A regional limb-fitting service needs a powered right arm for people who have lost theirs through the upper arm. The arm includes an elbow, a turning wrist and a five-finger hand, and is worked by signals from the two muscles left in the stump. The service leases each arm for three years and does its own repairs. Wearers cook, carry shopping, push themselves out of chairs and knock the arm on door frames. The hand gets wet and greasy; the rest is worn under a sleeve.

The wearer has one good hand. If the battery fails, they must still be able to free the elbow and get out of a grip. The arm mustn't move while it charges.

Every stump is different and arrives as a scan. Hands, electrodes and chargers are swapped between arms, so their interfaces are fixed.

The maker is a small precision workshop. It has no laminating room or dipping line, and pays for moulds only where every arm uses the same piece.

| Target | Limit |
|---|---|
| Volume | 120 a year |
| Making cost | €9,000 at most |
| Mass | 2.4 kg at most |
| Elbow axis to fingertips | 450 mm at most |
| Stump's end to elbow axis | 110 mm available |
| Elbow | bends 120°; holds 32 N m, at positions 15° apart or less |
| Forearm's swing about the upper arm | 70° each way; stays put against 15 N at the wrist |
| Payload in the hand | 4 kg |
| Pull / push on the hand | 440 N / 880 N |
| Each finger's base | 3.3 N m |
| Grip, fingers against thumb | 40 N, kept without current |
| Fingers closing; wrist's half turn | 1.5 s each |
| Running time | 16 h at 7.4 V |
| Life | 3 years |
| Wrist | 40 mm quick-disconnect coupling, 50 mm collar, 6.35 mm coaxial plug on its axis |
| Electrodes | 27 x 18 x 8 mm |
| Charger | 8.4 V, 5.5 x 2.1 mm plug |

## Design

**What the elbow has to hold, and what it can't afford to lift**

The palm lies about 300 mm from the elbow axis. A 4 kg load there gives 4 x 9.81 x 0.3 = 12 N m, and the 32 N m limit equals 11 kg. The forearm and hand add about 3 N m of their own.

A motor that lifts all this at 90°/s needs 15 N m x 1.57 rad/s = 24 W. The wrist's 5 W motor already weighs 50 g, so lifting would cost some 250 g, plus gearing and a larger battery. My mass estimate without it is 2.39 kg. The elbow therefore has no motor: the wearer swings it or sets it with the other hand, and a spring carries most of the forearm. This also saves the dearest drive in the arm.

The spring turns a barrel on the elbow axis. One cord runs from there to a pulley in the forearm, and a second runs back to a pin above the axis. With the arm straight, the second cord passes through the axis in a slot in the lock's hub, so it gives no lift and the arm hangs. I expect 2.3 N m of help at a right angle, still to be measured. A dial winds the spring through a 15:1 cycloid stage, which friction locks.

**A lock that its load can't open**

A friction clutch of 22 mm radius would need 32 / 0.022 = 1,450 N of friction, or nearly 10 kN of clamping on one face at a coefficient of 0.15. A 10 mm gearmotor can't work that. A toothed sector with a pawl can be small: eleven notches, 12.67° apart, reach from 0 to 126.7°.

At 32 N m the tooth carries 32 / 0.0213 = 1,500 N on 6 x 1.4 mm, or 180 MPa. The pawl's pivot lies level with the tooth's parallel flanks, so this force doesn't lift it. Its 5 mm hardened pin sees about 430 MPa in bending. Sector and pawl are 42CrMo4.

The sector drives the far forearm strap through a 12 mm square, at about 300 MPa on the flats. That strap is 42CrMo4 as well. At its neck, 21 mm deep and 3 mm thick, it bears 32,000 / 227 = 140 MPa, and somewhat more beside the pulley's screw hole. The near strap isn't driven by the lock; it rides on the spring's shaft and holds the dial's ring, so stainless steel does.

An eccentric lifts the pawl. Under full load, friction on a dry tooth would ask more of the motor than its 0.12 N m, so the wearer takes the load off first. A light load doesn't stop the motor: with 1 kg of hot food in the hand the elbow bears 2.9 + 3 = 5.9 N m, which makes 5.9 x 0.15 / 0.0213 = 42 N of friction, against 0.12 / 0.0014 = 86 N at the eccentric. A stray signal could drop it. The need that a loaded elbow stays locked is therefore missed, and no arm goes to a wearer until it is met. What has to be worked out is a drive that lifts the pawl against its spring but stalls on a loaded tooth, even a greased one: at a coefficient of 0.05 the same food gives only 5.9 x 0.05 / 0.0213 = 14 N, and the full 32 N m only 32 x 0.05 / 0.0213 = 75 N, which the motor also overcomes. Less current alone doesn't settle it, because the eccentric starts at its dead centre and the motor's momentum helps it on. A test on a greased tooth has to show that the motor can't free a loaded elbow. The model doesn't have such a drive yet. A lever on the same shaft and a cord to the socket free the elbow without power.

**Turning about the upper arm without working loose**

A single clamped joint would be simplest, but easing its friction would also loosen it in bending. I separate the two. A plate is shut in between a phenolic lining and the drum of a hollow stud. At 32 N m these faces carry 32 / 0.039 = 820 N each, whatever the friction setting.

A slit bronze collar on the 28 mm drum gives the friction: 4.5 N m, or 4.5 / 0.204 = 22 N at the wrist. A key reaches its screw from outside. A pin in an arc groove limits the swing to 80° each way and protects the leads that pass through the stud. Turntable, brake and slack leads put the stump's end about 93 mm above the elbow axis.

**A wrist motor beside its axis**

The coaxial plug takes the centre line, so a motor on the axis is ruled out. A 16 mm gearmotor sits 14 mm to one side and drives a spindle through 14 and 42 teeth. It gives 0.6 x 3 x 0.95 = 1.7 N m at 28 rpm. A back-stop in its gearhead holds 2 x 3 = 6 N m without current.

The spindle runs in two 6805 bearings. Their collar is bonded in the forearm over 44.9 mm diameter and 32.5 mm length, so a 440 N pull puts only 0.1 MPa on the bond.

**Six hand drives from one kit**

Motors in the palm would leave the fingers thin. But a drive is 52 mm long, and the palm has only 72 mm between the wrist hub and the little finger's knuckle. The thumb's swing drive and the control board need that space. Each digit therefore carries its own motor, and a finger comes off with two screws. The digit sleeves are about 16.6 mm wide on knuckles at least 18.2 mm apart.

All six drives share motor, worm, wheel and bearings. A 0.12 N m gearmotor turns a single-start worm on a 22-tooth wheel: 0.12 x 22 x 0.39 = 1.0 N m at 85°/s. The worm's lead angle is 4.8°, below its friction angle, so the grip stays when the current stops.

For the pull, four hooked fingers take 110 N each, 30 mm from the knuckle, which is the 3.3 N m. A knock can exceed that, so the bronze rim slips on its steel hub at 4 N m. Worm thrust is then 4 / 0.0066 = 610 N, on a 0.9 kN bearing.

**Pieces that change with the wearer, and pieces that don't**

The socket shell and liner follow the scan, so both are printed: the shell in tough resin, the liner in soft resin. The shell leans to fit the vat. A cup printed inside it takes the stump's push. Forearm shell and covers are printed too; 120 a year doesn't pay for their injection moulds.

The glove is the same on every arm and earns simple press moulds. Its silicone pieces are split so that each core can draw, then bonded edge to edge into a closed skin. Most metal parts are milled or turned from bar; flat ones are laser-cut. Worms and wrist gears are case-hardened, because they rub or roll for the whole lease.

**A day's charge and the leads**

The pack is a bought 7.4 V, 2.6 Ah unit. Two boards at 50 mA use 1.6 Ah in 16 hours. The remaining 1 Ah covers about 400 grips, at 4.4 A for one second each way. All motors together peak at 6.3 A, behind a 7 A fuse. Voltage at the charging socket holds the arm off.

Electrode leads lie in slack loops under the cup, which take up the turntable's swing. They plug into the top of the stud before the elbow goes into its ring. Fixed leads continue past the elbow axis. Power and data cross the wrist through the coaxial plug, so the wrist can turn endlessly.

**Building and opening it**

The liner swings into the shell, followed by valve, posts and electrodes. The elbow is built in its yoke and the forearm frame closes round it. The forearm shell slides over the frame and takes four M4 screws; then come rotator, board, battery and dial. Three screws hold the elbow in the socket. The hand is built on a flat chassis, gloved last and pushed on. The battery lies behind a two-screw cover. Opening the hand means slitting the glove and fitting a new one.

**Check against the brief**

| Target | Verdict |
|---|---|
| 120 a year | not shown: only silicone pieces need moulds, but the workshop's hours per arm have to be added up |
| €9,000 | not costed; served by the unpowered elbow, shared hand drives and printed shells |
| 2.4 kg | to be weighed; the estimate leaves 10 g |
| 450 mm reach | met, about 408 mm |
| 110 mm under the stump | met, about 93 mm |
| Elbow bend and steps | met: 135°, held up to 126.7° in 12.67° steps |
| 32 N m | missed: a stray signal can free the elbow under a light load, and on a greased tooth under the full one; strength to be tested, the printed shells are less certain than the steel |
| Swing; 15 N at the wrist | met: 80° each way; 22 N by calculation, set on the wearer |
| 4 kg | to be tested; the wrist turns it only within about 40 mm of its axis |
| 440 N / 880 N | to be tested through bonds and socket |
| 3.3 N m a finger | to be tested on every hub; slip is set at 4 N m |
| 40 N grip | to be tested; 4 x 1.0 / 0.075 = 53 N calculated, which is also where the thumb's hub slips; kept by the worms |
| 1.5 s | met by calculation, 1.1 s each |
| 16 h at 7.4 V | to be tested, also with an aged pack, which holds less |
| 3 years | to be tested; gloves are consumables |
| Wrist, electrodes, charger | met for the 40 mm coupling, 6.35 mm plug, 27 x 18 x 8 mm electrodes and 8.4 V, 5.5 x 2.1 mm charger; the collar is 44.9 mm in a 50 mm forearm end, so the buyer must say which of them the 50 mm fixes |
| Power failure; charging | elbow met once unloaded: the cord lifts the pawl from 8 N; grip not shown: a twist frees the arm but leaves the hand shut, so its torque must be worked out against the back-stop's 6 N m and the buyer asked if that will do; charging met: it holds the arm off |
| Wet, greasy hand; knocks | not shown: the 0.4 mm gap between the wrist's ring nut and the hand needs a seal, which isn't in the model yet; glove seams to be tested for leaks, printed shells for blows |

Two more points stay open. The elbow doesn't lift by itself, and the buyer hasn't yet said whether a powered arm may leave that to the wearer; if not, it needs a lifting drive, and more than 250 g saved elsewhere. The lock's motor may free the elbow only when unloaded, which nothing ensures until the lock has a drive that stalls on a loaded tooth. I accept two limits. The elbow's covers keep out dust, not water. The thumb has its full bend only when fully opposed.

design.py (build123d, millimetres) builds the pieces and their assembly, and ends with product, the parts list, where each made piece names the folder of its shop programs. Part 1 of 4:

FILE: design.py
"""Powered above-elbow prosthesis: socket, harness, balanced locking elbow, wrist rotator and a hand with six drives."""
import functools
import math
from bisect import bisect
from itertools import accumulate

from build123d import *


# ---- Axes
ELBOW_HEIGHT = 63.9
LEAN, FLEXION, FULL_FLEXION = 24, 114, 135
TURNTABLE_X, TURNTABLE_Z, TURNTABLE_D = -2, 45, 63
AHEAD, TURNTABLE_SWING = 60, 80
WRIST_X, WRIST_Z, WRIST_D, WRIST_GAP, HAND_ROLL = -204, -6, 50, 2, 15

# ---- Socket and liner, about the elbow axis. Rows: front x, z, back x, z, half depth, fullness
SOCKET_WALL, LINER_WALL, LINER_GAP, RIM_D = 3, 3, 0.2, 8
CUP_WALL, HOLLOW_TOP = 2, [(-110, 86), (0, 184)]  # the shell is solid round the liner above this line; under it a cup carries the stump's end
LINER_SWING = (110, 185)  # the liner leaves its seat by a swing about this point
SOCKET_ROWS = [(-54, 38, 6, 65, 33, 2), (-63, 47, 4, 77, 36, 2.1), (-74, 55, 1, 89, 39, 2.2), (-85, 70, -5, 106, 42, 2.3), (-94, 90, -11, 126, 44, 2.3),
               (-104, 119, -19, 144, 45, 2.4), (-114, 149, -27, 161, 46, 2.4), (-123, 177, -33, 177, 47, 2.4), (-127, 199, -24, 199, 48, 2.4),
               (-130, 220, -10, 220, 49, 2.4), (-133, 243, -2, 243, 50, 2.4), (-135, 270, 3, 270, 51, 2.4), (-136, 300, 6, 300, 52, 2.4)]
STUMP_ROWS = [(-60, 76, -38, 76, 11, 2), (-71, 83, -35, 83, 19, 2), (-80, 94, -34, 94, 26, 2.1), (-89, 110, -34, 110, 32, 2.2), (-98, 130, -35, 130, 38, 2.3),
              (-111, 155, -37, 155, 42, 2.4)]
AXILLA_Z = 177
NEAR_RIM = [(-92, 284), (-85, 281), (-81, 272), (-81, 256), (-84, 234), (-88, 212), (-87, 198), (-78, 187), (-62, 182), (-46, 181), (-39, 181)]
FAR_RIM = [(-39, 182), (-44, 190), (-40, 205), (-28, 223), (-20, 241), (-22, 258), (-33, 274), (-53, 280), (-72, 277)]
NEAR_EDGE = [(-90, 289), (-109, 285, 15), (-126, 262, 30), (-131, 238), (-150, 232)]
FAR_EDGE = [(-95, 272, 40), (-131, 238), (-150, 232)]
FAR_WING = [(-47, 177), (-52, 200, 20), (-45, 250, 20), (-58, 272, 12), (-95, 268, 40)]
SOCKET_SCREWS = [(-109, 253, -1), (-56, 248, 1), (-97, 153, -1), (-32, 163, -1)]  # x, z, side
SOCKET_SEAM = [(-54, 124), (-51, 108), (-45, 90), (-37, 68), (-29, 48)]
LABEL_AT, LABEL_SIZE, PIN_HOLE_AT = (-71, 211), (8, 12), (-72, 156)
PORT_AT, PORT_D, PORT_FLANGE, PORT_LENGTH = (-51, 57), 14, 17, 28
PORT_SLEEVE, PORT_BOSS, BOSS_D = 17, (19, 40), 17  # depths in the port of the shell's sleeve and the liner's boss
PORT_LEAD_IN = (1.5, 20)  # for the tube's O-ring: depth, degrees
GUIDE_AT, GUIDE_TOWARD, GUIDE_PITCH, GUIDE_HEIGHT = (-73, 100), (1, 0, -1), 11, 4
CORD_SLACK, CORD_WAY = [(105, 8), (135, 15), (165, 19), (195, 21), (215, 24)], [(-62, 55), (-64, 69), (-62, 81)]  # degrees round the turntable and height over it; x and z
ELECTRODE_Z, ELECTRODE, ADJUSTER_X, ELECTRODE_PAD = 122, (27, 18, 8), 6, 1.5
SEAL_WALL, SEAL_FLANGE, SEAL_BEAD, SEAL_T, WINDOW_T, LEAD_DUCT = 1.5, 3, 1.9, 1, 2.6, (5, 3)  # the first three stand out from the electrode
POST_LENGTHS, POST_SUNK, POST_HEADS, POST_SHOULDER = (6, 6, 6.5, 10), 0.2, (10, 10, 14, 14), (7, 2.4)
POST_RING, VALVE_RING, TUBE_RING, SQUEEZE = (10, 1), (9, 1.5), (11.5, 1.5), 0.2  # O-rings: bore, cord

# ---- Harness. Rows: x, y, z, twist
WEBBING, PAD, PAD_WALL, PIPING, EYELET_D, EYELET_FLANGE, EYELET_LIP = (38, 1.6), (46, 17), 3.5, 1.2, 4.5, 7.8, 0.25
CROSSING = (-194, 0, 270)
FRONT_STRAP = [(-150, -19, 265, 42), (-172, -5, 266, 24)], [(-228, -1, 255, 48), (-256, 0, 252, 35), (-290, 0, 248, 50), (-323, 0, 246, 65), (-350, 0, 243, 78), (-368, 0, 236, 88)]
BACK_STRAP = [(-112, 55, 266, -10), (-150, 24, 267, -42), (-172, 6, 266, -24)], [(-224, 2, 285, 42), (-256, 1, 293, 42), (-290, 0, 302, 32), (-323, 0, 314, 35), (-357, 0, 328, 55), (-386, 0, 341, 72), (-412, 0, 344, 70)]
PAD_ROWS = [(-400, 0, 336, 66), (-421, 0, 334, 25), (-445, 0, 321, 35), (-467, 0, 300, 48), (-482, 0, 276, 70), (-481, 0, 249, 85), (-466, 0, 227, 90), (-446, 0, 216, 90), (-424, 0, 212, 90),
            (-399, 0, 219, 90), (-376, 0, 231, 90), (-356, 0, 243, 90)]

# ---- Turntable and elbow, along the upper arm
RING_D, RING_BORE, RING_Z, RING_KEY, RING_GROOVE = 57, 51, (2, 15), (4, 3), (11.5, 13.5)
RING_SCREW_Z, RING_SCREW_ANGLES, RING_THREAD = 7.5, (15, 90, 165), 6  # all on the far side
LINING, LINING_BORE, PLATE_TOP = 1.5, 40, 12  # the lining bears only outside LINING_BORE
STUD_D, STUD_SEAT, STUD_BORE, STUD_SCREW_R, BUSH_WALL, END_PLAY = 20, 9.5, 7, 7.5, 1, 0.12
DRUM_D, BAND, SLIT, BRAKE_SCREW_X, BRAKE_LUG, BRAKE_PIN, BRAKE_PIN_R = 28, (2.5, 8), 1.5, 18.5, 8, (4, 12), 20.5  # band: wall, height
DISC_SPRING, DISC_SPRINGS = (8, 3.2, 0.5, 0.6), 4  # each is 0.7 high when free: 245 N on the collar give 4.5 N m, which is 22 N at the wrist; a turn of the screw spans 1 to 7 N m
TURN_STOP_R, TURN_STOP, TURN_STOP_PLAY = 16, (6, 10), 0.5
BASE_D, BASE_Z, BASE_TOP = 58, 38, TURNTABLE_Z - LINING
CHEEK_IN, CHEEK_OUT, CHEEK_R = 17, 23, 17
ELBOW_SHOULDER, ELBOW_BEARING = 23.5, (17, 19.9, 26, 5)  # 6803: bore, inner ring, outside, width
JOURNAL_D, ELBOW_SEAT = ELBOW_BEARING[0] + 0.01, ELBOW_BEARING[2] - 0.01  # m5, N6
ARBOR_JOURNAL = ELBOW_BEARING[0] - 0.03  # it slides into its bearing last, with retaining compound
COVER_ROWS = [(-25, -29, 25, -27, 27, 5), (2, -29, 25, -27, 27, 5), (12, -29, 25, -28, 28, 4.2), (22, -29, 26, -29, 29, 3.4), (31, -30, 28, -30, 30, 2.7), (38, -31, 29, -31, 31, 2.2)]
COVER_WALL, COVER_SIDE, BAND_Z, COVER_SCREW_ANGLE, COVER_SCREW_Z, COVER_THREAD = 1.8, 24.7, 37, 30, 40.7, 6
SECTOR_R, SECTOR_Y, NOTCH_R, NOTCH_WIDTH, NOTCHES, SQUARE = 22, (10, 16), 20.3, 2.6, 11, 12
NOTCH_PITCH = FLEXION / 9  # the first notch locks the arm straight, the eighth at a right angle
PIVOT_R, PIVOT_ANGLE, TOOTH_ANGLE, TOOTH_WIDTH, PIVOT_D = 27, -22, 15, 2.45, 5  # the pivot lies level with the tooth's parallel flanks, so no load lifts the pawl
CAM_AT, CAM_R, CAM_THROW, CAM_ANGLE, CAM_JOURNAL = (10.5, 30), 3.6, 1.4, 45, 4
LOCK_NOTCH, LOCK_NOTCH_ANGLE = (3, 3), 225  # width and depth of the way for the lock motor's lead, beside its bore
LEVER_Y, LEVER_HUB, LEVER_TIP, LEVER_LENGTH = (32, 37), 5, 2.5, 7
LOCK_SPRING_X, LOCK_SPRING_Z, SPRING_SCREW, CORD_EYE = -2, (29.5, 39.4), 5, (-10.5, 34)
PAWL_SPRING = (4, 0.55)  # outside, wire; the release cord starts to lift the pawl at 8 N
STOP_R, STOP_ANGLE, STOP_D, BUMPER_D, BUMPER_ROOM = 17.8, -170, 5, 8, 0.5
BARREL_D, BARREL_BORE, BARREL_Y, ARBOR_D, ARBOR_PILOT, STRIP = 42, 36, (-16.6, 2), 12, 8, (14, 1)
CORD_Y, CORD_D, PULLEY_AT, PULLEY_D, PULLEY_CORE, KNOT_R = (-2, 8.4), 1.5, (-54, -13), 20, 15, 7.7
DIAL_D, DIAL_HUB, DIAL_HEIGHT = 40, 13, 8

# ---- The dial winds the balance spring through a cycloid stage of 15:1, which its eccentric's friction locks
LOBES, LOBE_CIRCLE, LOBE_R, GAP_R, LOBE_PLAY = 16, 13, 1.25, 1.5, 0.06  # on the ring; the disc has one less
DIAL_THROW, ECCENTRIC_D, DIAL_BORE, DIAL_FLANGE, DISC_T = 0.5, 9, 6, (18, 15), 2.8  # flange: diameter, across flats
DIAL_RING, RING_PIN_R, RING_PIN_D, DRIVE_R, DRIVE_COUNT, ARBOR_HEAD = (35, 3.3), 15, 2.5, 7.75, 4, 22
WINDING = (-25, 110)  # degrees of the arbor: from the spring's rated 3 N m with the arm straight, to slack with it fully bent

# ---- Forearm. Rows: x, y0, y1, z0, z1, fullness
FOREARM_ROWS = [(WRIST_X, -25, 25, -31, 19, 2), (-190, -25, 25, -32, 19, 2), (-175, -26, 26, -34, 19, 2.1), (-158, -28, 28, -36, 22, 2.3), (-134, -31, 31, -37, 24, 2.6),
                (-108, -32, 32, -37, 24, 2.8), (-90, -32, 32, -37, 22, 2.9), (-72, -32, 32, -36, 19, 3.1), (-50, -31, 31, -35, 15, 3.5), (-26, -31, 31, -34, 16, 4.5, -6), (21, -31, 31, -32, 20, 5, -1)]
FOREARM_WALL, FOREARM_TAIL, HUB_R, HUB_FACE = 2.5, 28, 21.5, 31.6
HATCH_END, HATCH_LINE = 7, [(-163, -11, 3), (-142, -12, 60), (-120, -16, 60), (-95, -16, 60), (-73, -14, 60)]
SEAM_D, WRIST_SEAM, CROSS_SEAM = 0.8, [(-203, -9), (-183, -10), (-162, -11)], (-109, -29)  # on from the cover's corner to the wrist; x and top of the one across the cover's belly
STRAP_Y, STRAP_T, STRAP_HUB = 25, 3, 18
BARS_X, BAR, BAR_SCREW_X, BAR_SCREW_Y = (-72, -128), (14, 10), 3.6, 14
WEB_T, WEB_Z = 4, 3.5
SCALLOP = [(TURNTABLE_D / 2 + 2, 0), (37.5, 20), (49, 40)]  # room for the socket and its valve with the arm fully bent: radius, height over the turntable
SCALLOP_BACK = (-88, 15.5)  # x and z, to which the wall is thickened under it
HATCH_SCREW_X, BATTERY_AT, BATTERY = -157, (-116.5, -21.5), (70, 37, 19)
BUTTON_AT, BUTTON_D, JACK_AT = (-98, 18), 18, (-147, 3)
PANEL, BUTTON_NUT, JACK_NUT, BATTERY_PAD = 3.5, (14, 16, 2.5), (8, 13, 4), (14, 18, 1.5)  # nuts: thread, across flats, height
ARM_BOARD, ARM_BOARD_AT, BOARD_HOLE_D, ARM_BOARD_HOLES = (40, 46, 1.2), (-97.5, 0, 5), 2.5, [(-16, 19), (16, -19), (16, 19), (-16, -19)]

# ---- Wrist rotator, from the wrist face toward the elbow
COLLAR_D, COLLAR_LENGTH, COLLAR_FLOOR, COLLAR_THREAD, NUT_PILOT = 44.9, 32.5, 30.6, 41, 39.6
WRIST_BEARING = (25, 28.8, 37, 7)  # 6805
WRIST_MODULE, WRIST_TEETH, PINION_TEETH, WRIST_SHIFT, GEAR_Z, GEAR_SCREW_R = 0.5, 42, 14, 0.3, (15.5, 28.7), 7
PINION_Z, PINION_JOURNALS, PINION_SEATS, PINION_HEX = (18.2, 28.9), (3, 5), (4.5, 8.5), (4, 4.5)  # outer end first; hexagon: across flats, length
WRIST_CENTRES = WRIST_MODULE * (WRIST_TEETH + PINION_TEETH) / 2
WRIST_MOTOR, WRIST_MOTOR_NOSE, WRIST_MOTOR_SCREW, COLLAR_STOP = (16, 52), 1, 6.5, 2
PLUG_D, SOCKET_D = 6.35, 14
COUPLING_D, CAGE_D, COUPLING_X, CUP_SCREW_R, CAGE_SCREW_R, COUPLING_THREAD = 40, 32, (3.2, 10, 13.3), 10, 10.5, 7  # quick-disconnect wrist; x: the cup's floor and rim, the cage's back

# ---- Hand: x toward the fingers, y toward the thumb, z out of its back. Rows: x, y0, y1, z0, z1, fullness, widest line
RING_WIDTH, HUB_BELL, HUB_D, HUB_LENGTH, HUB_FLAT_X, HUB_THREAD = 7, (44, 16), 32, 36, 20, 7.5  # bell: diameter, end
PALM_ROWS = [(7.2, -26, 26, -26, 26, (2, 2), 0), (24, -27, 26, -26, 26, (2.1, 2.1), -1), (39, -29, 30, -26, 24, (2.3, 2.5), -2), (53, -32, 34, -26, 23, (2.5, 2.8), -3),
             (70, -38, 32, -24, 22, (2.8, 3), -4), (88, -45, 32, -22, 20, (3.6, 3.8), -5), (104, -48, 32, -20, 19, (4.8, 4.2), -5), (122, -48, 32, -18, 19, (5.5, 4.2), -6), (142, -47, 30.5, -15, 17, (5.5, 4.2), -6)]
GLOVE, GLOVE_SEAM, CUFF, BOOT, NOSE_EDGE, PALM_WALL, KNUCKLE_SWELL = 1.5, -3, 2, 1, 5, 1.6, 2.4
NOSE_ROWS = [(-52, 114), (-45, 119), (-37, 123), (-27, 131), (-19, 134), (-9, 138), (0, 139), (10, 138), (20, 139), (27, 138.5), (31, 136), (36, 124)]  # y, x: where the glove closes between the fingers
PALM_SEAM = [(-20, -1), (170, -10)]
GLOVE_STUDS = [(22, 0), (62, -10), (86, -8)]
KNUCKLES = [(126, 20.5, 0), (127, -0.5, 0.5), (120, -18.9, 0.5), (108, -37.1, 0.5)]  # x, y, splay: index to little finger
KNUCKLE_Z, FINGER_POSE, FINGER_RANGE, TIP_POSE = -3, 15, 90, 30
CHASSIS_TOP, CHASSIS_T = -9, 4
HUB_SCREWS = [(x, y) for x in (24, 32) for y in (-10, 10)]
PALM_SCREWS = [(57, -21), (80, -30.2), (108, 9.3)]
STANDOFF, STANDOFF_HOLE_D = (2.5, 4.5, 12), 2.7  # thread, across flats, height
HAND_BOARD, HAND_BOARD_AT, HAND_BOARD_HOLES = (42, 46, 1.2), (82.5, -3, CHASSIS_TOP + STANDOFF[2]), [(-17.5, -19.5), (11, -19.5), (17.5, 19.5)]


# ---- Plugs on the boards, in each board's own coordinates
ARM_PLUGS = {"battery": (-5, 18), "button": (7.5, 19.5), "charger": (-8.5, -19.5), "hand": (-15, 5), "wrist": (-15.5, -8.5), "biceps": (15.5, 10), "triceps": (15.5, 1.5), "lock": (15.5, -8.5)}
HAND_PLUGS = {"wrist": (-16, 0), "index": (17, 10), "middle": (17, 0), "ring": (17, -10), "little": (3, -19), "thumb": (7, 19), "swivel": (-7, -19)}

# ---- Digit module, about its knuckle pin
WORM_MODULE, WORM_D, WHEEL_TEETH, WHEEL_WIDTH, BACKLASH = 0.6, 7.2, 22, 4, 0.03
WORM_Z = (WORM_D + WORM_MODULE * WHEEL_TEETH) / 2
WHEEL_SLOT, SLIT_D = WHEEL_WIDTH / 2 + 0.05, 50
WORM_LEAD, LEAD_ANGLE = math.pi * WORM_MODULE, math.degrees(math.atan(WORM_MODULE / WORM_D))
RIM_BORE, RIM_GRIP = 9.5, 0.03  # the wheel's bronze rim on its hub
WORM_X, WORM_BEARING, WORM_JOURNAL = (-4.8, 4.5), (4, 9, 4, 1.2), 3.98  # thrust bearing F4-9M: bore, outside, width, washer
HOUSING_X, HOUSING_Z, HOUSING_HALF, FORK_HALF, FORK_ROOF, WHEEL_ROOM, WINDOW_HALF, HOUSING_EDGE = (-9, 43), (3.7, 16.7), 7, 5.1, 5.1, 7.8, 5.6, 4
FORK_END, BUSH_LENGTH, THRUST_X, SHAFT_WAY, MOTOR_X, MOTOR = 8, 3.5, 7.5, 4.5, 12.5, (10, 30.5)
FRONT_BUSH_BORE, FRONT_BUSH_X, BUSH_PIN, BUSH_PIN_RISE = 5.5, (4.7, 7.4), (1.5, 12), 3.1
PIN_D, SMALL_PIN_D, KNUCKLE_R, KNUCKLE_HALF, SLOT_FLOOR, FOOT_SCREWS = 3, 2, 6, 3.6, 8.5, (-12.2, -18.6)
SHOULDER, LEAD_NOTCH = FORK_ROOF - 0.15, (38, 8.6)  # the fork's roof meets a shoulder just past each end of the range; notch: its start and roof
MIDDLE_JOINT, LUG_R, ANCHOR_R, ANCHOR_ANGLE, EAR_R, EAR_ANGLE, LINK_Y, LINK_T = (48, 7.4), 4.6, 3.7, 35, 4.1, -30, 3.75, 1.2
SLEEVE_ROWS, SLEEVE_SHUT = [(-6, 8.1, 17.8), (3, 8.2, 18), (12, 8.2, 18), (21, 8.1, 18), (30, 8.1, 18), (38, 8.2, 18.3)], 8.5  # x, half width, back; it is a closed tube from SLEEVE_SHUT on
HOOD_ROWS = [(0.2, -3.6, 8.3, 11.2), (0.55, 1.6, 8.3, 10.7), (0.85, 6.2, 7.9, 9.4)]  # about the middle joint: share of its bend, x, half width, back
TIP_NECK, TIP_ROWS = 6.5, [(10, -7, 7, -7.2, 7.8, 2.6), (14.5, -7, 7, -6.2, 7.3, 2.5, 1), (27, -6.8, 6.8, -5.2, 6.9, 2.4, 2)]
SWIVEL_AT, SWIVEL_RANGE, SWIVEL_LENGTH = (46, 17, CHASSIS_TOP - HOUSING_Z[0]), 80, 41
THUMB_AT, THUMB_POSE, THUMB_RANGE, THUMB_TIP_BEND = (31, 13), 9, (-47, 13), 8
THENAR_ROWS = [(7.4, -12.5, 20.5, -13.5, 13.5, 2.5), (13, -12.5, 26.5, -13.5, 13.5, 2.9), (20, -12.5, 31.5, -13.5, 13.5, 3.3), (29, -12.5, 33, -13.5, 13.5, 3.3), (36, -12.5, 33.6, -12.8, 12.5, 3.6),
               (41, -12.5, 34, -10.5, 10.3, 4.5)]
THENAR_SWING, THENAR_END = 14.3, 36  # the hard cover ends before its boot does
SWIVEL_SCREWS, SWIVEL_TAIL, POST_SCREWS, POST_T, THENAR_SCREW = [(20, 8.5), (29, 8.5)], 40, (-10, -17), 8, (14, -1)

PRESS, RUN, LEAD_IN = -0.02, 0.03, 0.3  # reamed holes for dowel pins; the 2 mm pins are bonded in holes with a running fit's play
INSERT_3, INSERT_4, GLUE, PILOT = 4, 5, 0.1, 1.9  # threaded inserts, bonded in; pilot hole of a 2.2 tapping screw
STRETCH = 0.15  # a side, of rubber on what it is pulled over
SUNK_HEAD = 2.24  # ISO 10642, in diameters
CUT = Mode.SUBTRACT
ALONG_X, ALONG_Y = Rot(0, 90, 0), Rot(-90, 0, 0)


# ================================================================ Sketches, features and lofts
def polar(r, degrees):
    return r * math.cos(math.radians(degrees)), r * math.sin(math.radians(degrees))


def dial(r, degrees):
    """x and z of a point that lies so many degrees behind the upper arm's axis."""
    return polar(r, 90 - degrees)


def frame(origin, z_dir, x_dir=None):
    z = Vector(z_dir).normalized()
    return Plane(origin, Vector(x_dir) - z * Vector(x_dir).dot(z) if x_dir else None, z).location


def outline(corners):
    """A sketch through corners (x, y) or (x, y, radius)."""
    points, turns = [Vector(c[0], c[1]) for c in corners], []
    for k, (corner, p) in enumerate(zip(corners, points)):
        u, v = (points[k - 1] - p).normalized(), (points[(k + 1) % len(points)] - p).normalized()
        r, half = corner[2] if len(corner) > 2 else 0, math.radians(u.get_angle(v)) / 2
        turns.append((p + u * r / math.tan(half), p + (u + v).normalized() * (r / math.sin(half) - r), p + v * r / math.tan(half)) if r else (p,))
    return joined(turns)


def belt(wheels):
    """A sketch drawn anticlockwise round wheels (x, y, radius); a negative radius is a hollow, 0 a corner."""
    def square_to(a, b):
        run = Vector(b[0] - a[0], b[1] - a[1])
        return math.degrees(math.atan2(run.Y, run.X) - math.acos((a[2] - b[2]) / run.length))
    turns = []
    for k, (x, y, r) in enumerate(wheels):
        a, b = square_to(wheels[k - 1], wheels[k]), square_to(wheels[k], wheels[(k + 1) % len(wheels)])
        sweep = (b - a) % 360 if r > 0 else -((a - b) % 360)
        turns.append(tuple(Vector(x, y) + Vector(*polar(r, a + sweep * t)) for t in (0, 0.5, 1)) if r else (Vector(x, y),))
    return joined(turns)


def joined(turns):
    edges = []
    for turn, following in zip(turns, turns[1:] + turns[:1]):
        if len(turn) == 3:
            edges.append(Edge.make_three_point_arc(*turn))
        if (turn[-1] - following[0]).length > 1e-6:
            edges.append(Edge.make_line(turn[-1], following[0]))
    return Face(Wire(edges))


def disc(d, at=(0, 0)):
    return Face(Wire.make_circle(d / 2, Plane((at[0], at[1], 0))))


def oblong(x0, x1, y0, y1, r=0):
    return outline([(x0, y0, r), (x1, y0, r), (x1, y1, r), (x0, y1, r)])


def hexagon(flats):
    return outline([polar(flats / math.sqrt(3), 60 * k) for k in range(6)])


def teeth(module, count, thinner, shift=0, addendum=None):
    """A sketch of involute teeth at 20 degrees, the first on +x; shift and addendum in modules."""
    pitch, involute = module * count / 2, lambda a: math.tan(a) - a
    base, root, tip = pitch * math.cos(math.radians(20)), pitch + (shift - 1.25) * module, pitch + (addendum or 1 + shift) * module
    thick = module * (math.pi / 2 + 2 * shift * math.tan(math.radians(20))) - thinner
    half = lambda r: math.degrees(thick / (2 * pitch) + involute(math.radians(20)) - involute(math.acos(min(base / r, 1))))
    flank, turns = (root, (root + tip) / 2, tip), []
    for k in range(count):
        turns += [tuple(Vector(*polar(r, 360 * k / count + side * half(r))) for r in flank[::-side]) for side in (-1, 1)]
    return joined(turns)


def prism(sketch, axis, start, end):
    """A sketch (in y and z, x and z, or x and y) drawn out along an axis."""
    plane, way = {"X": (Plane.YZ, Vector(1, 0, 0)), "Y": (Plane.XZ, Vector(0, 1, 0)), "Z": (Plane.XY, Vector(0, 0, 1))}[axis]
    return Solid.extrude(Pos(way * start) * (plane * sketch), way * (end - start))


def pad(sketch, axis, start, end, mode=Mode.ADD, at=Location()):
    """Extrudes a sketch in the part that is being built."""
    add(at * prism(sketch, axis, start, end), mode=mode)


def turned(profile, mode=Mode.ADD, at=Location()):
    """Revolves a profile (r, z) about z in the part that is being built."""
    add(at * Solid.revolve(Plane.XZ * outline(profile), 360, Axis.Z), mode=mode)


def holes(d, places, axis, start, end, at=Location()):
    add([at * prism(disc(d, place), axis, start, end) for place in places], mode=CUT)


def countersink(d, head, at):
    turned([(0, 1), (head / 2, 1), (head / 2, 0), (d / 2, (d - head) / 2), (0, (d - head) / 2)], CUT, at)


def lead_in(d, place, axis, face, out):
    """Chamfers the mouth of a hole in a face that looks along an axis (out = 1) or against it."""
    origin, normal = {"X": ((face, *place), (out, 0, 0)), "Y": ((place[0], face, place[1]), (0, out, 0)), "Z": ((*place, face), (0, 0, out))}[axis]
    turned([(0, 0), (d / 2 + LEAD_IN, 0), (d / 2 - LEAD_IN, -2 * LEAD_IN), (0, -2 * LEAD_IN)], CUT, Plane(origin, z_dir=normal).location)


def section(x, y0, y1, z0, z1, upper, lower, mid, count=12, swell=None):
    """The outline across X at x: y0 to y1 wide at height mid, z0 to z1 high. upper, lower: 2 an ellipse, 3 full, 6 nearly square."""
    y, half, edges = (y0 + y1) / 2, (y1 - y0) / 2, []
    for high, power in ((z1 - mid, upper), (z0 - mid, lower)):
        turns = [k * math.pi / 200 for k in range(201)]
        fine = [Vector(x, y + half * math.copysign(abs(math.cos(t)) ** (2 / power), math.cos(t)), mid + high * round(math.sin(t), 9) ** (2 / power)) for t in turns]
        run = [0, *accumulate((b - a).length for a, b in zip(fine, fine[1:]))]
        spots = [(bisect(run, s := run[-1] * k / count) - 1, s) for k in range(1, count)]
        points = [fine[0], *(fine[i] + (fine[i + 1] - fine[i]) * ((s - run[i]) / (run[i + 1] - run[i])) for i, s in spots), fine[-1]]
        if swell and high > 0:
            points = [p + Vector(0, 0, swell(x, p.Y) * (p.Z - mid) / high) for p in points]
        ways = [Vector(0, 0, way * high).normalized() * (run[-1] / count) for way in (1, -1)]
        edges.append(Edge.make_spline(points, ways, parameters=list(range(count + 1)), scale=False))
    return Wire(edges)


def even(rows, count, step):
    """Rows at even steps, on curves that pass through the given ones and never overshoot them."""
    steps = [step(a, b) for a, b in zip(rows, rows[1:])]
    rates = [[(v - u) / h for u, v in zip(a, b)] for a, b, h in zip(rows, rows[1:], steps)]
    slopes = [rates[0], *([2 * p * q / (p + q) if p * q > 0 else 0 for p, q in zip(a, b)] for a, b in zip(rates, rates[1:])), rates[-1]]
    out = []
    for i in range(count):
        s, k = i * sum(steps) / (count - 1), 0
        while k < len(steps) - 1 and s > steps[k]:
            s, k = s - steps[k], k + 1
        t, h = s / steps[k], steps[k]
        out.append([(1 + 2 * t) * (1 - t) ** 2 * a + t * (1 - t) ** 2 * h * p + t * t * (3 - 2 * t) * b + t * t * (t - 1) * h * q for a, b, p, q in zip(rows[k], rows[k + 1], slopes[k], slopes[k + 1])])
    return out


def rounded(row, depth, how):
    """Rows that close an end over depth: a "dome", or a barrel about "y" or "z"."""
    x, y0, y1, z0, z1, upper, lower, mid = row
    y, out = (y0 + y1) / 2, []
    for f in (0.12, 0.2, 0.3, 0.4, 0.5, 0.6, 0.7, 0.8, 0.87, 0.93, 0.97, 0.99, 1):
        fy, fz = {"dome": (f, f), "y": (1, f), "z": (f, 1)}[how]
        out.append((x + depth * (1 - math.sqrt(1 - f * f)), y + (y0 - y) * fy, y + (y1 - y) * fy, mid + (z0 - mid) * fz, mid + (z1 - mid) * fz, upper, lower, mid))
    return out


def body(rows, wall=0, start=None, end=None, past=1, count=22, points=12, swell=None, at=Plane.XY):
    """A smooth solid along X through rows (x, y0, y1, z0, z1, fullness, widest line). With wall: the room inside, which runs past an open end."""
    rows = [(*r[:5], *(r[5] if isinstance(r[5], tuple) else (r[5], r[5])), r[6] if len(r) > 6 else (r[3] + r[4]) / 2) for r in rows]
    if wall:
        near = [(rows[max(k - 1, 0)], rows[min(k + 1, len(rows) - 1)]) for k in range(len(rows))]
        rows = [(r[0], *(r[i] + wall * math.hypot(1, (b[i] - a[i]) / (b[0] - a[0])) * (1 if i % 2 else -1) for i in range(1, 5)), *r[5:]) for r, (a, b) in zip(rows, near)]
    for way, how in ((1, start), (-1, end)):
        first, *rest = rows[::way]
        first = (first[0] + way * (wall if how else -past * bool(wall)), *first[1:])
        rows = ((rounded(first, way * (how[0] - wall), how[1]) if how else [first]) + rest)[::way]
    rows = even(rows, count, lambda a, b: math.hypot(b[0] - a[0], max(abs(v - u) for u, v in zip(a[1:5], b[1:5]))))
    return Solid.make_loft([at * section(*r, points, swell) for r in rows])


def hit(solid, start, way):
    """Where a line first meets a solid, as a plane that looks out of it."""
    start, way = Vector(start), Vector(way)
    point, normal = min(((p, n) for p, n in solid.find_intersection_points(Axis(start, way)) if (p - start).dot(way) > 0), key=lambda found: (found[0] - start).length)
    return Plane(point, z_dir=normal if normal.dot(way) < 0 else -normal)


def flank(solid, x, z, side=-1, x_dir=(1, 0, 0)):
    """The place on the near (-1) or far (1) side of a solid."""
    found = hit(solid, (x, 100 * side, z), (0, -side, 0))
    return frame(found.origin, found.z_dir, x_dir)


def point(place, *at):
    return (place * Pos(*at)).position


def way(place, *along):
    return point(place, *along) - place.position


# ================================================================ Socket, liner and harness
def inset(rows, wall):
    out = []
    for k, row in enumerate(rows):
        a, b = rows[max(k - 1, 0)], rows[min(k + 1, len(rows) - 1)]
        across = Vector(row[2] - row[0], row[3] - row[1]).normalized()
        front, back = (Vector(*row[i:i + 2]) + across * side * wall / abs(across.cross(Vector(b[i] - a[i], b[i + 1] - a[i + 1]).normalized()).Z) for i, side in ((0, 1), (2, -1)))
        out.append((front.X, front.Y, back.X, back.Y, row[4] - wall, row[5]))
    return out


def limb(rows):
    wires = []
    for x0, z0, x1, z1, depth, n in even(rows, 22, lambda a, b: math.hypot(b[0] + b[2] - a[0] - a[2], b[1] + b[3] - a[1] - a[3], 2 * (b[4] - a[4]))):
        across = Vector(x0 - x1, 0, z0 - z1)
        plane = Plane(((x0 + x1) / 2, 0, (z0 + z1) / 2), (across.Z, 0, -across.X), across)
        wires.append(plane * section(0, -depth, depth, -across.length / 2, across.length / 2, n, n, 0))
    return Solid.make_loft(wires)


ALONG_ARM = Rot(0, -LEAN, 0)
ON_TURNTABLE = Pos(TURNTABLE_X, 0, TURNTABLE_Z)
IN_PRINTER = Rot(0, LEAN + 30, 0)  # the socket leans, to fit the resin vat


def socket_rows():
    front, back = (point(ALONG_ARM * ON_TURNTABLE, side * TURNTABLE_D / 2, 0, 0) for side in (-1, 1))
    return [(front.X, front.Z, back.X, back.Z, TURNTABLE_D / 2, 2), *SOCKET_ROWS]


@functools.cache
def socket_body(wall=0):
    return limb(inset(socket_rows(), wall))


@functools.cache
def liner_body(wall=0, floor=None):
    """With wall: the room inside, or, if negative, what lies so far round the liner."""
    rows, floor = STUMP_ROWS + [r for r in inset(socket_rows(), SOCKET_WALL + LINER_GAP) if r[1] >= AXILLA_Z - 1], wall if floor is None else floor
    if wall:
        rows = inset(rows, wall)
        rows[0] = (rows[0][0] - floor * 2 / 3, rows[0][1] + floor, rows[0][2] + floor * 2 / 3, rows[0][3] + floor, *rows[0][4:])
    return limb(rows)


def opening(near, far):
    """What the trim lines take away: the near wing's from one side, the far wing's from the other."""
    return [prism(outline([*line, (-150, 320), (30, 320), (30, line[0][1])]), "Y", *span) for line, span in ((near, (-70, 0)), (far, (0, 70)))]


@functools.cache
def socket_seats():
    """Each binding screw's seat on the shell, and how deep the liner and the post's head lie under it. The screw tightens on the post's barrel, which works as a pin."""
    seats = []
    for (x, z, side), length in zip(SOCKET_SCREWS, POST_LENGTHS):
        seat = flank(socket_body(), x, z, side) * Pos(0, 0, -0.2)
        if length == max(POST_LENGTHS):  # under the armpit the liner leaves the shell, and the post stands square to the liner
            inner = hit(liner_body(LINER_WALL), seat.position, way(seat, 0, 0, -1))
            inner = hit(liner_body(LINER_WALL), seat.position, -inner.z_dir)
            seat = frame(inner.origin, inner.z_dir, (0, 0, 1)) * Pos(0, 0, length + POST_SUNK)
        seats.append((seat, (hit(liner_body(), seat.position, way(seat, 0, 0, -1)).origin - seat.position).length, length))
    return seats


@functools.cache
def port_seat():
    return flank(socket_body(), *PORT_AT) * Pos(0, 0, -0.8)


@functools.cache
def guide_seat():
    return flank(socket_body(), *GUIDE_AT, x_dir=GUIDE_TOWARD) * Pos(0, 0, -1.6)


@functools.cache
def electrode_seats():
    """On each electrode's face, over biceps and triceps, looking in."""
    found = [hit(liner_body(LINER_WALL), (-65 + 80 * side, 0, ELECTRODE_Z), (-side, 0, 0)) for side in (-1, 1)]
    return [frame(p.origin, -p.z_dir, (0, 0, 1)) * Pos(0, 0, ELECTRODE_PAD + SEAL_T) for p in found]


def pipe(points, d):
    path, across, rings = Edge.make_spline(points), Vector(0, 1, 0), []
    count = round(path.length / 5)
    for k in range(count + 1):
        place = frame(path @ (k / count), path % (k / count), across)
        across = way(place, 1, 0, 0)
        rings.append(place * disc(d).outer_wire())
    return Solid.make_loft(rings)


def boss_pocket(more):
    """Where the liner's boss lies and swings out."""
    port, (mouth, foot) = port_seat(), PORT_BOSS
    middle = point(port, 0, 0, -(mouth + foot) / 2)
    out = way(port.inverse(), middle.Z - LINER_SWING[1], 0, LINER_SWING[0] - middle.X).normalized() * 24
    wires = [Pos(0, 0, z) * belt([(0, 0, BOSS_D / 2 + more), (out.X, out.Y, BOSS_D / 2 + more)]).outer_wire() for z in (more - mouth, out.Z - foot - more)]
    return port * Solid.make_loft(wires, ruled=True)


def make_socket_shell():
    """The liner lies in it all over, and stands on the floor of its cup."""
    under_rim = [(-20, AXILLA_Z - 1), (-62, AXILLA_Z - 1, 60), (-82, 182, 16), (-93, 196, 16), (-93, 212, 40), (-86, 256, 80), (-86, 276, 5), (-97, 280), (-97, 287.5)]
    on_ring, top, back, (wide, deep) = ALONG_ARM * ON_TURNTABLE, RING_Z[1], -ELECTRODE[2] - SEAL_T, LEAD_DUCT
    bore = (PORT_D + 0.2) / 2
    mouth = bore + PORT_LEAD_IN[0] * math.tan(math.radians(PORT_LEAD_IN[1]))
    hollow = socket_body(SOCKET_WALL).cut(on_ring * prism(disc(90), "Z", -9, top + 2), prism(outline([*HOLLOW_TOP, (30, 320), (-170, 320), (-170, HOLLOW_TOP[0][1])]), "Y", -70, 70))
    for kept in (liner_body(-LINER_GAP - CUP_WALL), boss_pocket(0.4 + CUP_WALL), port_seat() * prism(disc(PORT_FLANGE + 1.5), "Z", 2, -PORT_BOSS[0]),
                 guide_seat() * prism(belt([(0, 0, 6.5), (GUIDE_PITCH, 0, 6.5)]), "Z", 0, -7), electrode_seats()[1] * prism(electrode_outline(SEAL_BEAD + 0.3 + CUP_WALL), "Z", back - CUP_WALL, 0)):
        hollow = hollow.cut(kept)
    with BuildPart() as part:
        add(socket_body())
        add(pipe([flank(socket_body(), x, z).position for x, z in SOCKET_SEAM], 1.2), mode=CUT)
        holes(1.5, [(0, 0)], "Z", -1, 1, flank(socket_body(), *PIN_HOLE_AT))
        add(hollow, mode=CUT)
        add(liner_body(-LINER_GAP, 0), mode=CUT)
        add(boss_pocket(0.4), mode=CUT)
        turned([(0, -1), (RING_D / 2 + 1.7, -1), (RING_D / 2 + GLUE, 0.6), (RING_D / 2 + GLUE, top), (RING_BORE / 2 + 0.5, top), (RING_BORE / 2 + 0.5, top + 3), (0, top + 3)], CUT, on_ring)
        pad(oblong(RING_BORE / 2 + 0.6, RING_D / 2 + 1, GLUE - RING_KEY[0] / 2, RING_KEY[0] / 2 - GLUE), "Z", top - RING_KEY[1] + 0.3, top + 1, at=on_ring)
        for seat in RING_SCREWS:
            holes(7, [(0, 0)], "Z", -1, 9, on_ring * seat)
        holes(3.5, [(0, 0)], "Z", 0, 30, on_ring * BRAKE_SCREW)  # a key's way to the turntable's friction screw
        add(opening([*under_rim, *NEAR_EDGE[1:]], [(-20, AXILLA_Z - 1), (FAR_WING[0][0], AXILLA_Z - 1), *FAR_WING[1:], *FAR_EDGE[1:]]), mode=CUT)
        for seat, liner, _ in socket_seats()[2:]:  # lands that the sealed posts squeeze the liner against
            add((seat * prism(disc(max(POST_HEADS)), "Z", 0.6 - liner, -liner - 2)).cut(liner_body()))
        for seat, liner, _ in socket_seats():
            holes(8, [(0, 0)], "Z", 0, 5, seat)
            holes(4.2, [(0, 0)], "Z", 1, -liner - 1, seat)
        for seat in electrode_seats():  # a pocket whose floor backs the electrode, a duct for its lead and plug, and a screwdriver's way to the gain adjuster
            pad(electrode_outline(SEAL_BEAD + 0.3), "Z", back, 0, CUT, seat)
            pad(oblong(-28, -4, -wide / 2, wide / 2, 1), "Z", back - deep, back + 0.4, CUT, seat)
            holes(4, [(ADJUSTER_X, 0)], "Z", -ELECTRODE[2], -45, seat)
        holes(PORT_FLANGE + 0.4, [(0, 0)], "Z", 0, 4, port_seat())
        turned([(0, 1), (mouth, 1), (mouth, 0), (bore, -PORT_LEAD_IN[0]), (bore, -PORT_BOSS[0]), (0, -PORT_BOSS[0])], CUT, port_seat())
        pad(belt([(0, 0, 5.3), (GUIDE_PITCH, 0, 6.3)]), "Z", 0, 5, CUT, guide_seat())
        holes(INSERT_3 + GLUE, [(0, 0), (GUIDE_PITCH, 0)], "Z", 1, -6, guide_seat())
    with BuildPart() as leaning:
        add(IN_PRINTER * part.part)
    return leaning.part


def make_liner():
    wall, flat, (mouth, foot) = socket_body(SOCKET_WALL), ELECTRODE[0] / 2 + SEAL_FLANGE + 1, PORT_BOSS
    axilla = hit(wall, (0, 0, NEAR_RIM[-1][1]), (-1, 0, 0)).origin
    rim = [*(flank(wall, x, z).position for x, z in NEAR_RIM), axilla, *(flank(wall, x, z, 1).position for x, z in FAR_RIM)]
    pads = [seat * prism(outline([(-flat - 28, -9), (flat + 28, -9), (flat, -SEAL_T), (-flat, -SEAL_T)]), "Y", -30, 30) for seat in electrode_seats()]
    with BuildPart() as part:
        add(liner_body())
        pad(disc(BOSS_D), "Z", -mouth, -foot, at=port_seat())
        add(liner_body(LINER_WALL).cut(*pads), mode=CUT)
        add(opening([(-20, axilla.Z), *NEAR_RIM[-2::-1], (-96, 284), (-96, 288), *[(c[0], c[1] + 1, *c[2:]) for c in NEAR_EDGE[1:]]],
                    [(-20, axilla.Z), (-42, axilla.Z), *FAR_RIM[1:], *[(c[0], c[1] + 1, *c[2:]) for c in FAR_EDGE]]), mode=CUT)
        add(pipe(rim, RIM_D))
        turned([(0, -mouth), (PORT_D / 2, -mouth), (PORT_D / 2 - 1, -mouth - 1), (PORT_D / 2 - 1, -PORT_LENGTH - 0.5), (2.5, -PORT_LENGTH - 0.5), (2.5, -PORT_LENGTH - 18), (0, -PORT_LENGTH - 18)], CUT, port_seat())
        for (seat, _, inside), head in zip(socket_seats(), POST_HEADS):
            holes(4.2, [(0, 0)], "Z", 0, -inside - 1, seat)
            holes(head + 0.4, [(0, 0)], "Z", -inside, -inside - 3, seat)
        for seat, _, inside in socket_seats()[2:]:  # these two lie where the socket holds by suction
            holes(POST_SHOULDER[0] + 0.3, [(0, 0)], "Z", 0, -inside - 1, seat)
            add(seat * make_tube(POST_RING[0], POST_RING[0] + 2.6 * POST_RING[1], -inside - 1, POST_RING[1] * (1 - SQUEEZE) - inside), mode=CUT)
        for seat in electrode_seats():
            pad(electrode_outline(SEAL_WALL * (1 - SQUEEZE)), "Z", 4, -9, CUT, seat)
            pad(electrode_outline(SEAL_BEAD + 0.3), "Z", -SEAL_T - WINDOW_T, -9, CUT, seat)
        pad(oblong(-LABEL_SIZE[0] / 2, LABEL_SIZE[0] / 2, -LABEL_SIZE[1] / 2, LABEL_SIZE[1] / 2), "Z", -2, 0.6, CUT, flank(liner_body(LINER_WALL), *LABEL_AT, 1))
    return part.part


def electrode_outline(more=0):
    return oblong(-ELECTRODE[0] / 2 - more, ELECTRODE[0] / 2 + more, -ELECTRODE[1] / 2 - more, ELECTRODE[1] / 2 + more, 3 + more)


def electrode_room():
    """The electrode's seat in its seal, and the opening behind it."""
    return prism(electrode_outline(-STRETCH), "Z", -ELECTRODE[2], 0).fuse(prism(electrode_outline(-2.5), "Z", -ELECTRODE[2] - SEAL_T, -ELECTRODE[2]))


def make_electrode_seal():
    """A grommet: its flange lies on the liner, its bead snaps behind it, and its floor stands in the shell's pocket."""
    groove = -SEAL_T - WINDOW_T
    with BuildPart() as part:
        pad(electrode_outline(SEAL_FLANGE), "Z", -SEAL_T, 0)
        pad(electrode_outline(SEAL_WALL), "Z", groove, -SEAL_T)
        add(Solid.make_loft([Pos(0, 0, z) * electrode_outline(more).outer_wire() for z, more in ((groove, SEAL_BEAD), (-ELECTRODE[2] - SEAL_T, SEAL_T))], ruled=True))
        add(electrode_room(), mode=CUT)
    return part.part


def make_electrode():
    with BuildPart() as part:
        pad(electrode_outline(), "Z", -ELECTRODE[2], 0)
        for x in (-9, 0, 9):
            pad(oblong(x - 2.5, x + 2.5, -6, 6, 2), "Z", 0, 0.8)
        holes(4, [(ADJUSTER_X, 0)], "Z", -ELECTRODE[2], 0.6 - ELECTRODE[2])
    return part.part


ELECTRODE_PLUG, PLUG_PLACES, CONNECTOR = (2, 4, 4), [(-1.3, 0), (1.3, 0)], (9, 1.5)  # connector: diameter, height over the stud


def plug_outline(x=0, y=0):
    """Keyed by one cut corner."""
    a, b = ELECTRODE_PLUG[0] / 2, ELECTRODE_PLUG[1] / 2
    return outline([(x - a, y - b), (x + a, y - b), (x + a, y + b - 0.8), (x + a - 0.8, y + b), (x - a, y + b)])


def make_electrode_plug():
    with BuildPart() as part:
        pad(plug_outline(), "Z", 0, ELECTRODE_PLUG[2])
    return part.part


def make_electrode_connector():
    d, high = CONNECTOR
    with BuildPart() as part:
        turned([(0, -4), (STUD_BORE / 2 - 0.4, -4), (STUD_BORE / 2 - 0.05, -3.6), (STUD_BORE / 2 - 0.05, 0), (d / 2, 0), (d / 2, high), (0, high)])
        for place in PLUG_PLACES:
            pad(plug_outline(*place), "Z", high - ELECTRODE_PLUG[2] / 2, high, CUT)
    return part.part


VALVE_BORE, VALVE_DEPTH = 6, 12
VALVE_GROOVE, VALVE_GROOVE_D = (1.5 - PORT_LENGTH, 3.5 - PORT_LENGTH), PORT_D - 2 - 2 * VALVE_RING[1] * (1 - SQUEEZE)
TUBE_GROOVE, TUBE_GROOVE_D = (2 - PORT_SLEEVE, 4 - PORT_SLEEVE), PORT_D + 0.2 - 2 * TUBE_RING[1] * (1 - SQUEEZE)
VALVE_TUBE = [(VALVE_BORE / 2, -PORT_LENGTH), (PORT_D / 2 - 1.6, -PORT_LENGTH), (PORT_D / 2 - 1.05, 0.6 - PORT_LENGTH),
              (PORT_D / 2 - 1.05, VALVE_GROOVE[0]), *[(VALVE_GROOVE_D / 2, z) for z in VALVE_GROOVE], (PORT_D / 2 - 1.05, VALVE_GROOVE[1]), (PORT_D / 2 - 1.05, -1 - PORT_SLEEVE), (PORT_D / 2, -PORT_SLEEVE),
              (PORT_D / 2, TUBE_GROOVE[0]), *[(TUBE_GROOVE_D / 2, z) for z in TUBE_GROOVE], (PORT_D / 2, TUBE_GROOVE[1]), (PORT_D / 2, 0),
              (PORT_FLANGE / 2, 0), (PORT_FLANGE / 2, 1.2), (PORT_FLANGE / 2 - 0.5, 1.7), (6.7, 1.7), (6, 0), (6, -VALVE_DEPTH), (VALVE_BORE / 2, -VALVE_DEPTH)]


def make_valve_tube():
    """One ring grips it in the shell's sleeve, the other seals it in the liner's boss."""
    with BuildPart() as part:
        turned(VALVE_TUBE)
    return part.part


def make_valve():
    with BuildPart() as part:
        turned([(0, -VALVE_DEPTH), (5.8, -VALVE_DEPTH), (6.25, 1 - VALVE_DEPTH), (6.25, -7), (4.5, -7), (4.5, -6.4), (0, -5.6)])
    return part.part


POST_THREAD = 5.9

def post_profile(length):
    head, (shoulder, high) = max(POST_HEADS) / 2, POST_SHOULDER
    return [(0, -1.8), (3, -1.8), (head - 0.6, -1), (head, -0.5), (head, 0), (shoulder / 2, 0), (shoulder / 2, high - LEAD_IN), (shoulder / 2 - LEAD_IN, high), (2, high), (2, length), (1.5, length), (1.5, length - POST_THREAD), (0, length - POST_THREAD)]


def make_sealed_post(length):
    """Its shoulder fills the liner's whole wall."""
    with BuildPart() as part:
        turned(post_profile(length))
    return part.part


def make_cord_guide():
    with BuildPart() as part:
        pad(belt([(0, 0, 5), (GUIDE_PITCH, 0, 6)]), "Z", 0, GUIDE_HEIGHT + 1)
        fillet(part.edges().group_by(Axis.Z)[-1], 1.5)
        holes(3.4, [(0, 0), (GUIDE_PITCH, 0)], "Z", -1, 9)
        holes(6, [(0, 0), (GUIDE_PITCH, 0)], "Z", GUIDE_HEIGHT, 9)
        holes(2, [(-3.6, 2.4)], "X", GUIDE_PITCH - 2, GUIDE_PITCH + 8)
    return part.part


def band(rows, sketch, short=0):
    """Webbing or padding that runs and twists through rows (x, y, z, twist), but for so many sections at each end."""
    rows = even(rows, 2 * len(rows), lambda a, b: math.dist(a[:3], b[:3]))
    wires = []
    for k, row in enumerate(rows):
        run = Vector(*rows[min(k + 1, len(rows) - 1)][:3]) - Vector(*rows[max(k - 1, 0)][:3])
        across = frame(row[:3], run, (run.Z, 0, -run.X)) * Rot(0, 0, row[3])
        wires.append(across * sketch.outer_wire())
    return Solid.make_loft(wires[short:len(wires) - short])


@functools.cache
def make_strap(side):
    """From its wing's screw through the crossing to the pad; side -1 is the front strap."""
    seat, (before, after) = socket_seats()[side > 0][0], BACK_STRAP if side > 0 else FRONT_STRAP
    on_wing = [(*point(seat, x, up * -side, EYELET_LIP + WEBBING[1] / 2), twist) for x, up, twist in ([(12, 5, 0), (0, 6, 0), (-18, 8, 0)] if side > 0 else [(13.5, 13, 0), (0, 13, 0), (-18, 12, 0)])]
    crossing = [(CROSSING[0] + x, side * WEBBING[1] / 2, CROSSING[2] - side * x / 4, 0) for x in (7, -7)]
    with BuildPart() as part:
        add(band([*on_wing, *before, *crossing, *after], oblong(-WEBBING[0] / 2, WEBBING[0] / 2, -WEBBING[1] / 2, WEBBING[1] / 2)))
        pad(disc(EYELET_FLANGE), "Z", EYELET_LIP, EYELET_LIP + WEBBING[1], at=seat)
        holes(EYELET_FLANGE, [(0, 0)], "Z", EYELET_LIP, -3, seat)
        holes(EYELET_FLANGE, [(0, 0)], "Z", EYELET_LIP + WEBBING[1], 6, seat)
        holes(EYELET_D, [(0, 0)], "Z", -3, 6, seat)
    return part.part


def make_pad():
    """A piped seam runs along each of its four edges."""
    x, y = PAD[0] / 2, PAD[1] / 2
    edge = [(x - 9, 6 - y, 6), (x - 2.9, 0.4 - y, -1), (x - PIPING, 3 - y, PIPING), (x + 0.4, 5.9 - y, -1.5)]
    half = edge + [(a, -b, r) for a, b, r in edge[::-1]]
    with BuildPart() as part:
        add(band(PAD_ROWS, belt(half + [(-a, -b, r) for a, b, r in half])))
        add(band(PAD_ROWS, oblong(PAD_WALL - x, x - PAD_WALL, PAD_WALL - y, y - PAD_WALL, 6 - PAD_WALL), 1), mode=CUT)
        add([make_strap(side) for side in (-1, 1)], mode=CUT)
    return part.part


# ================================================================ Turntable and elbow
PIVOT, STOP, STOP_PIN = dial(PIVOT_R, PIVOT_ANGLE), dial(STOP_R, STOP_ANGLE), (TURNTABLE_X - TURN_STOP_R, 0)
LOCK_Y = sum(SECTOR_Y) / 2
STOP_GROOVE, PLATE_BORE, PLATE_RECESS = 3.5, STUD_D + 2 * BUSH_WALL, 0.3
DRUM_Z = (PLATE_TOP + BUSH_WALL, PLATE_TOP + BUSH_WALL + BAND[1])
STUD_TOP, STUD_SCREW_Z = DRUM_Z[1] + 1.5, 13.5
STUD_SCREWS = [polar(STUD_SCREW_R, 45 + 90 * k) for k in range(4)]
RING_SCREWS = [frame((*polar(RING_D / 2 - 0.3, angle), RING_SCREW_Z), (*polar(1, angle), 0), (0, 0, 1)) for angle in RING_SCREW_ANGLES]
BRAKE_SCREW = frame((BRAKE_SCREW_X, BRAKE_LUG, sum(DRUM_Z) / 2), (0, 1, 0), (1, 0, 0))
PLATE_D, PILOT_END = RING_BORE - 0.1, BASE_Z - TURNTABLE_Z  # the stud's pilot lines the leads' way through the yoke
LAMINATION_RING = [(RING_BORE / 2 + 0.5, RING_Z[0]), (RING_D / 2, RING_Z[0]), (RING_D / 2, RING_GROOVE[0]), *[(RING_D / 2 - 1, z) for z in RING_GROOVE], (RING_D / 2, RING_GROOVE[1]),
                   (RING_D / 2, RING_Z[1] - 0.6), (RING_D / 2 - 0.6, RING_Z[1]), (RING_BORE / 2, RING_Z[1]), (RING_BORE / 2, RING_Z[0] + 0.5)]
TURNTABLE_PLATE = [(PLATE_BORE / 2, PLATE_RECESS), (LINING_BORE / 2, PLATE_RECESS), (LINING_BORE / 2, 0), (RING_D / 2 - 0.2, 0), (RING_D / 2 - 0.2, RING_Z[0]), (PLATE_D / 2, RING_Z[0]),
                   (PLATE_D / 2, PLATE_TOP - 0.8), (PLATE_D / 2 - 0.8, PLATE_TOP), (PLATE_BORE / 2 + LEAD_IN, PLATE_TOP), (PLATE_BORE / 2, PLATE_TOP - LEAD_IN)]
TURNTABLE_BUSH = [(STUD_D / 2, 1.2), (PLATE_BORE / 2 - LEAD_IN, 1.2), (PLATE_BORE / 2 + 0.02, 1.6), (PLATE_BORE / 2 + 0.02, PLATE_TOP), (DRUM_D / 2 + 2, PLATE_TOP), (DRUM_D / 2 + 2, DRUM_Z[0]), (STUD_D / 2 + LEAD_IN, DRUM_Z[0]), (STUD_D / 2, DRUM_Z[0] - LEAD_IN)]
STUD = [(STUD_BORE / 2, PILOT_END + 0.5), (STUD_BORE / 2 + 0.5, PILOT_END), (STUD_SEAT / 2 - LEAD_IN, PILOT_END), (STUD_SEAT / 2 - 0.015, PILOT_END + 0.4), (STUD_SEAT / 2 - 0.015, -LINING), (STUD_D / 2 - LEAD_IN, -LINING), (STUD_D / 2 - 0.05, LEAD_IN - LINING),
        (STUD_D / 2 - 0.05, DRUM_Z[0] + END_PLAY), (DRUM_D / 2 - LEAD_IN, DRUM_Z[0] + END_PLAY), (DRUM_D / 2 - 0.01, DRUM_Z[0] + 0.4), (DRUM_D / 2 - 0.01, DRUM_Z[1] + 0.2), (DRUM_D / 2 + 1, DRUM_Z[1] + 0.2), (DRUM_D / 2 + 1, STUD_TOP), (STUD_BORE / 2, STUD_TOP)]


def make_lamination_ring():
    with BuildPart() as part:
        turned(LAMINATION_RING)
        pad(oblong(RING_BORE / 2 - 1, RING_D, -RING_KEY[0] / 2, RING_KEY[0] / 2), "Z", RING_Z[1] - RING_KEY[1], RING_Z[1], CUT)
        for seat in RING_SCREWS:
            holes(3.4, [(0, 0)], "Z", -4, 1, seat)
            countersink(3.4, SUNK_HEAD * 3, seat)
    return part.part


def make_turntable_plate():
    """It is shut in between the lining and the stud's drum, which hold the arm's bending whatever the friction: 820 N on each at 32 N m."""
    ends = [polar(TURN_STOP_R, 180 + side * (TURNTABLE_SWING - math.degrees(TURN_STOP_PLAY / 2 / TURN_STOP_R))) for side in (-1, 1)]
    with BuildPart() as part:
        turned(TURNTABLE_PLATE)
        pad(arc_slot(TURN_STOP_R, ends, TURN_STOP[0] + TURN_STOP_PLAY), "Z", -1, STOP_GROOVE, CUT, Rot(0, 0, AHEAD))
        holes(BRAKE_PIN[0] + PRESS, [(-BRAKE_PIN_R, 0)], "Z", PLATE_TOP - 6, PLATE_TOP)
        for seat in RING_SCREWS:
            holes(3, [(0, 0)], "Z", (RING_BORE - RING_D) / 2 + 0.3 - RING_THREAD, 0, seat)
    return part.part


def make_brake_collar():
    """Slit, and drawn shut on the stud's drum through disc springs; its forked tail lies on a pin in the plate."""
    r, lug = DRUM_D / 2 + BAND[0], BRAKE_SCREW_X + 4
    with BuildPart() as part:
        pad(disc(2 * r), "Z", *DRUM_Z)
        pad(oblong(0, lug, -BRAKE_LUG, BRAKE_LUG, 1), "Z", *DRUM_Z)
        pad(oblong(-BRAKE_PIN_R - 2.5, 0, -4.5, 4.5, 1), "Z", *DRUM_Z)
        fillet([e for e in part.edges().filter_by(Axis.Z) if abs(Vector(e.center().X, e.center().Y).length - r) < 1e-6 and e.center().X < 0 and abs(e.center().Y) > 1], 2)
        holes(DRUM_D, [(0, 0)], "Z", *DRUM_Z)
        pad(oblong(0, lug, -SLIT / 2, SLIT / 2), "Z", *DRUM_Z, CUT)
        pad(belt([(-BRAKE_PIN_R + x, 0, (BRAKE_PIN[0] + RUN) / 2) for x in (0.3, -6)]), "Z", *DRUM_Z, CUT)
        holes(3.4, [(0, 0)], "Z", -BRAKE_LUG, 0, BRAKE_SCREW)
        holes(3, [(0, 0)], "Z", -2 * BRAKE_LUG, 0, BRAKE_SCREW)
    return part.part


def arc_slot(r, ends, width):
    """A slot about the origin that passes -x on its way between two points."""
    a, b = (Vector(*end) for end in ends)
    out, inn, past = 1 + width / 2 / r, 1 - width / 2 / r, width / 2 / r
    return Face(Wire([Edge.make_three_point_arc(*three) for three in ((a * out, (-r * out, 0), b * out), (b * out, b + Vector(-b.Y, b.X) * past, b * inn), (b * inn, (-r * inn, 0), a * inn), (a * inn, a + Vector(a.Y, -a.X) * past, a * out))]))


def make_friction_disc(thickness=LINING):
    """Faced to its thickness, which sets the plate's end play."""
    with BuildPart() as part:
        pad(disc(RING_D - 1), "Z", 0, thickness)
        holes(STUD_D + 0.5, [(0, 0)], "Z", -1, 3)
        pad(belt([(LOCK_SPRING_X - TURNTABLE_X, y, SPRING_SCREW / 2 + 0.5) for y in (0, LOCK_Y)]), "Z", -1, 3, CUT)
        holes(TURN_STOP[0] + TURN_STOP_PLAY, [(-TURN_STOP_R, 0)], "Z", -1, 3)
    return part.part


def make_stud():
    with BuildPart() as part:
        turned(STUD)
        holes(3.4, STUD_SCREWS, "Z", -LINING, STUD_TOP)
        holes(6, STUD_SCREWS, "Z", STUD_SCREW_Z, STUD_TOP)
    return part.part


def make_disc_spring():
    outside, bore, thick, high = DISC_SPRING
    with BuildPart() as part:
        turned([(bore / 2, high - thick), (outside / 2, 0), (outside / 2, thick), (bore / 2, high)])
    return part.part


COVER_SCREWS = [frame((TURNTABLE_X, 0, COVER_SCREW_Z), (math.sin(math.radians(COVER_SCREW_ANGLE)), side * math.cos(math.radians(COVER_SCREW_ANGLE)), 0), (0, 0, 1)) for side in (-1, 1)]


CAM_LOW = Vector(*CAM_AT) + Vector(*polar(CAM_THROW, -CAM_ANGLE))  # the eccentric's middle while the elbow is locked
CAM_STOP = tuple(Vector(*CAM_AT) + Vector(*polar(math.sqrt((CAM_R + SMALL_PIN_D / 2) ** 2 - CAM_THROW ** 2), 90 - CAM_ANGLE)))[:2]  # the eccentric meets this pin at both ends of its half turn
LOCK_NOTCH_END = tuple(Vector(*CAM_AT) + Vector(*polar((MOTOR[0] - LOCK_NOTCH[0]) / 2 + LOCK_NOTCH[1], LOCK_NOTCH_ANGLE)))[:2]
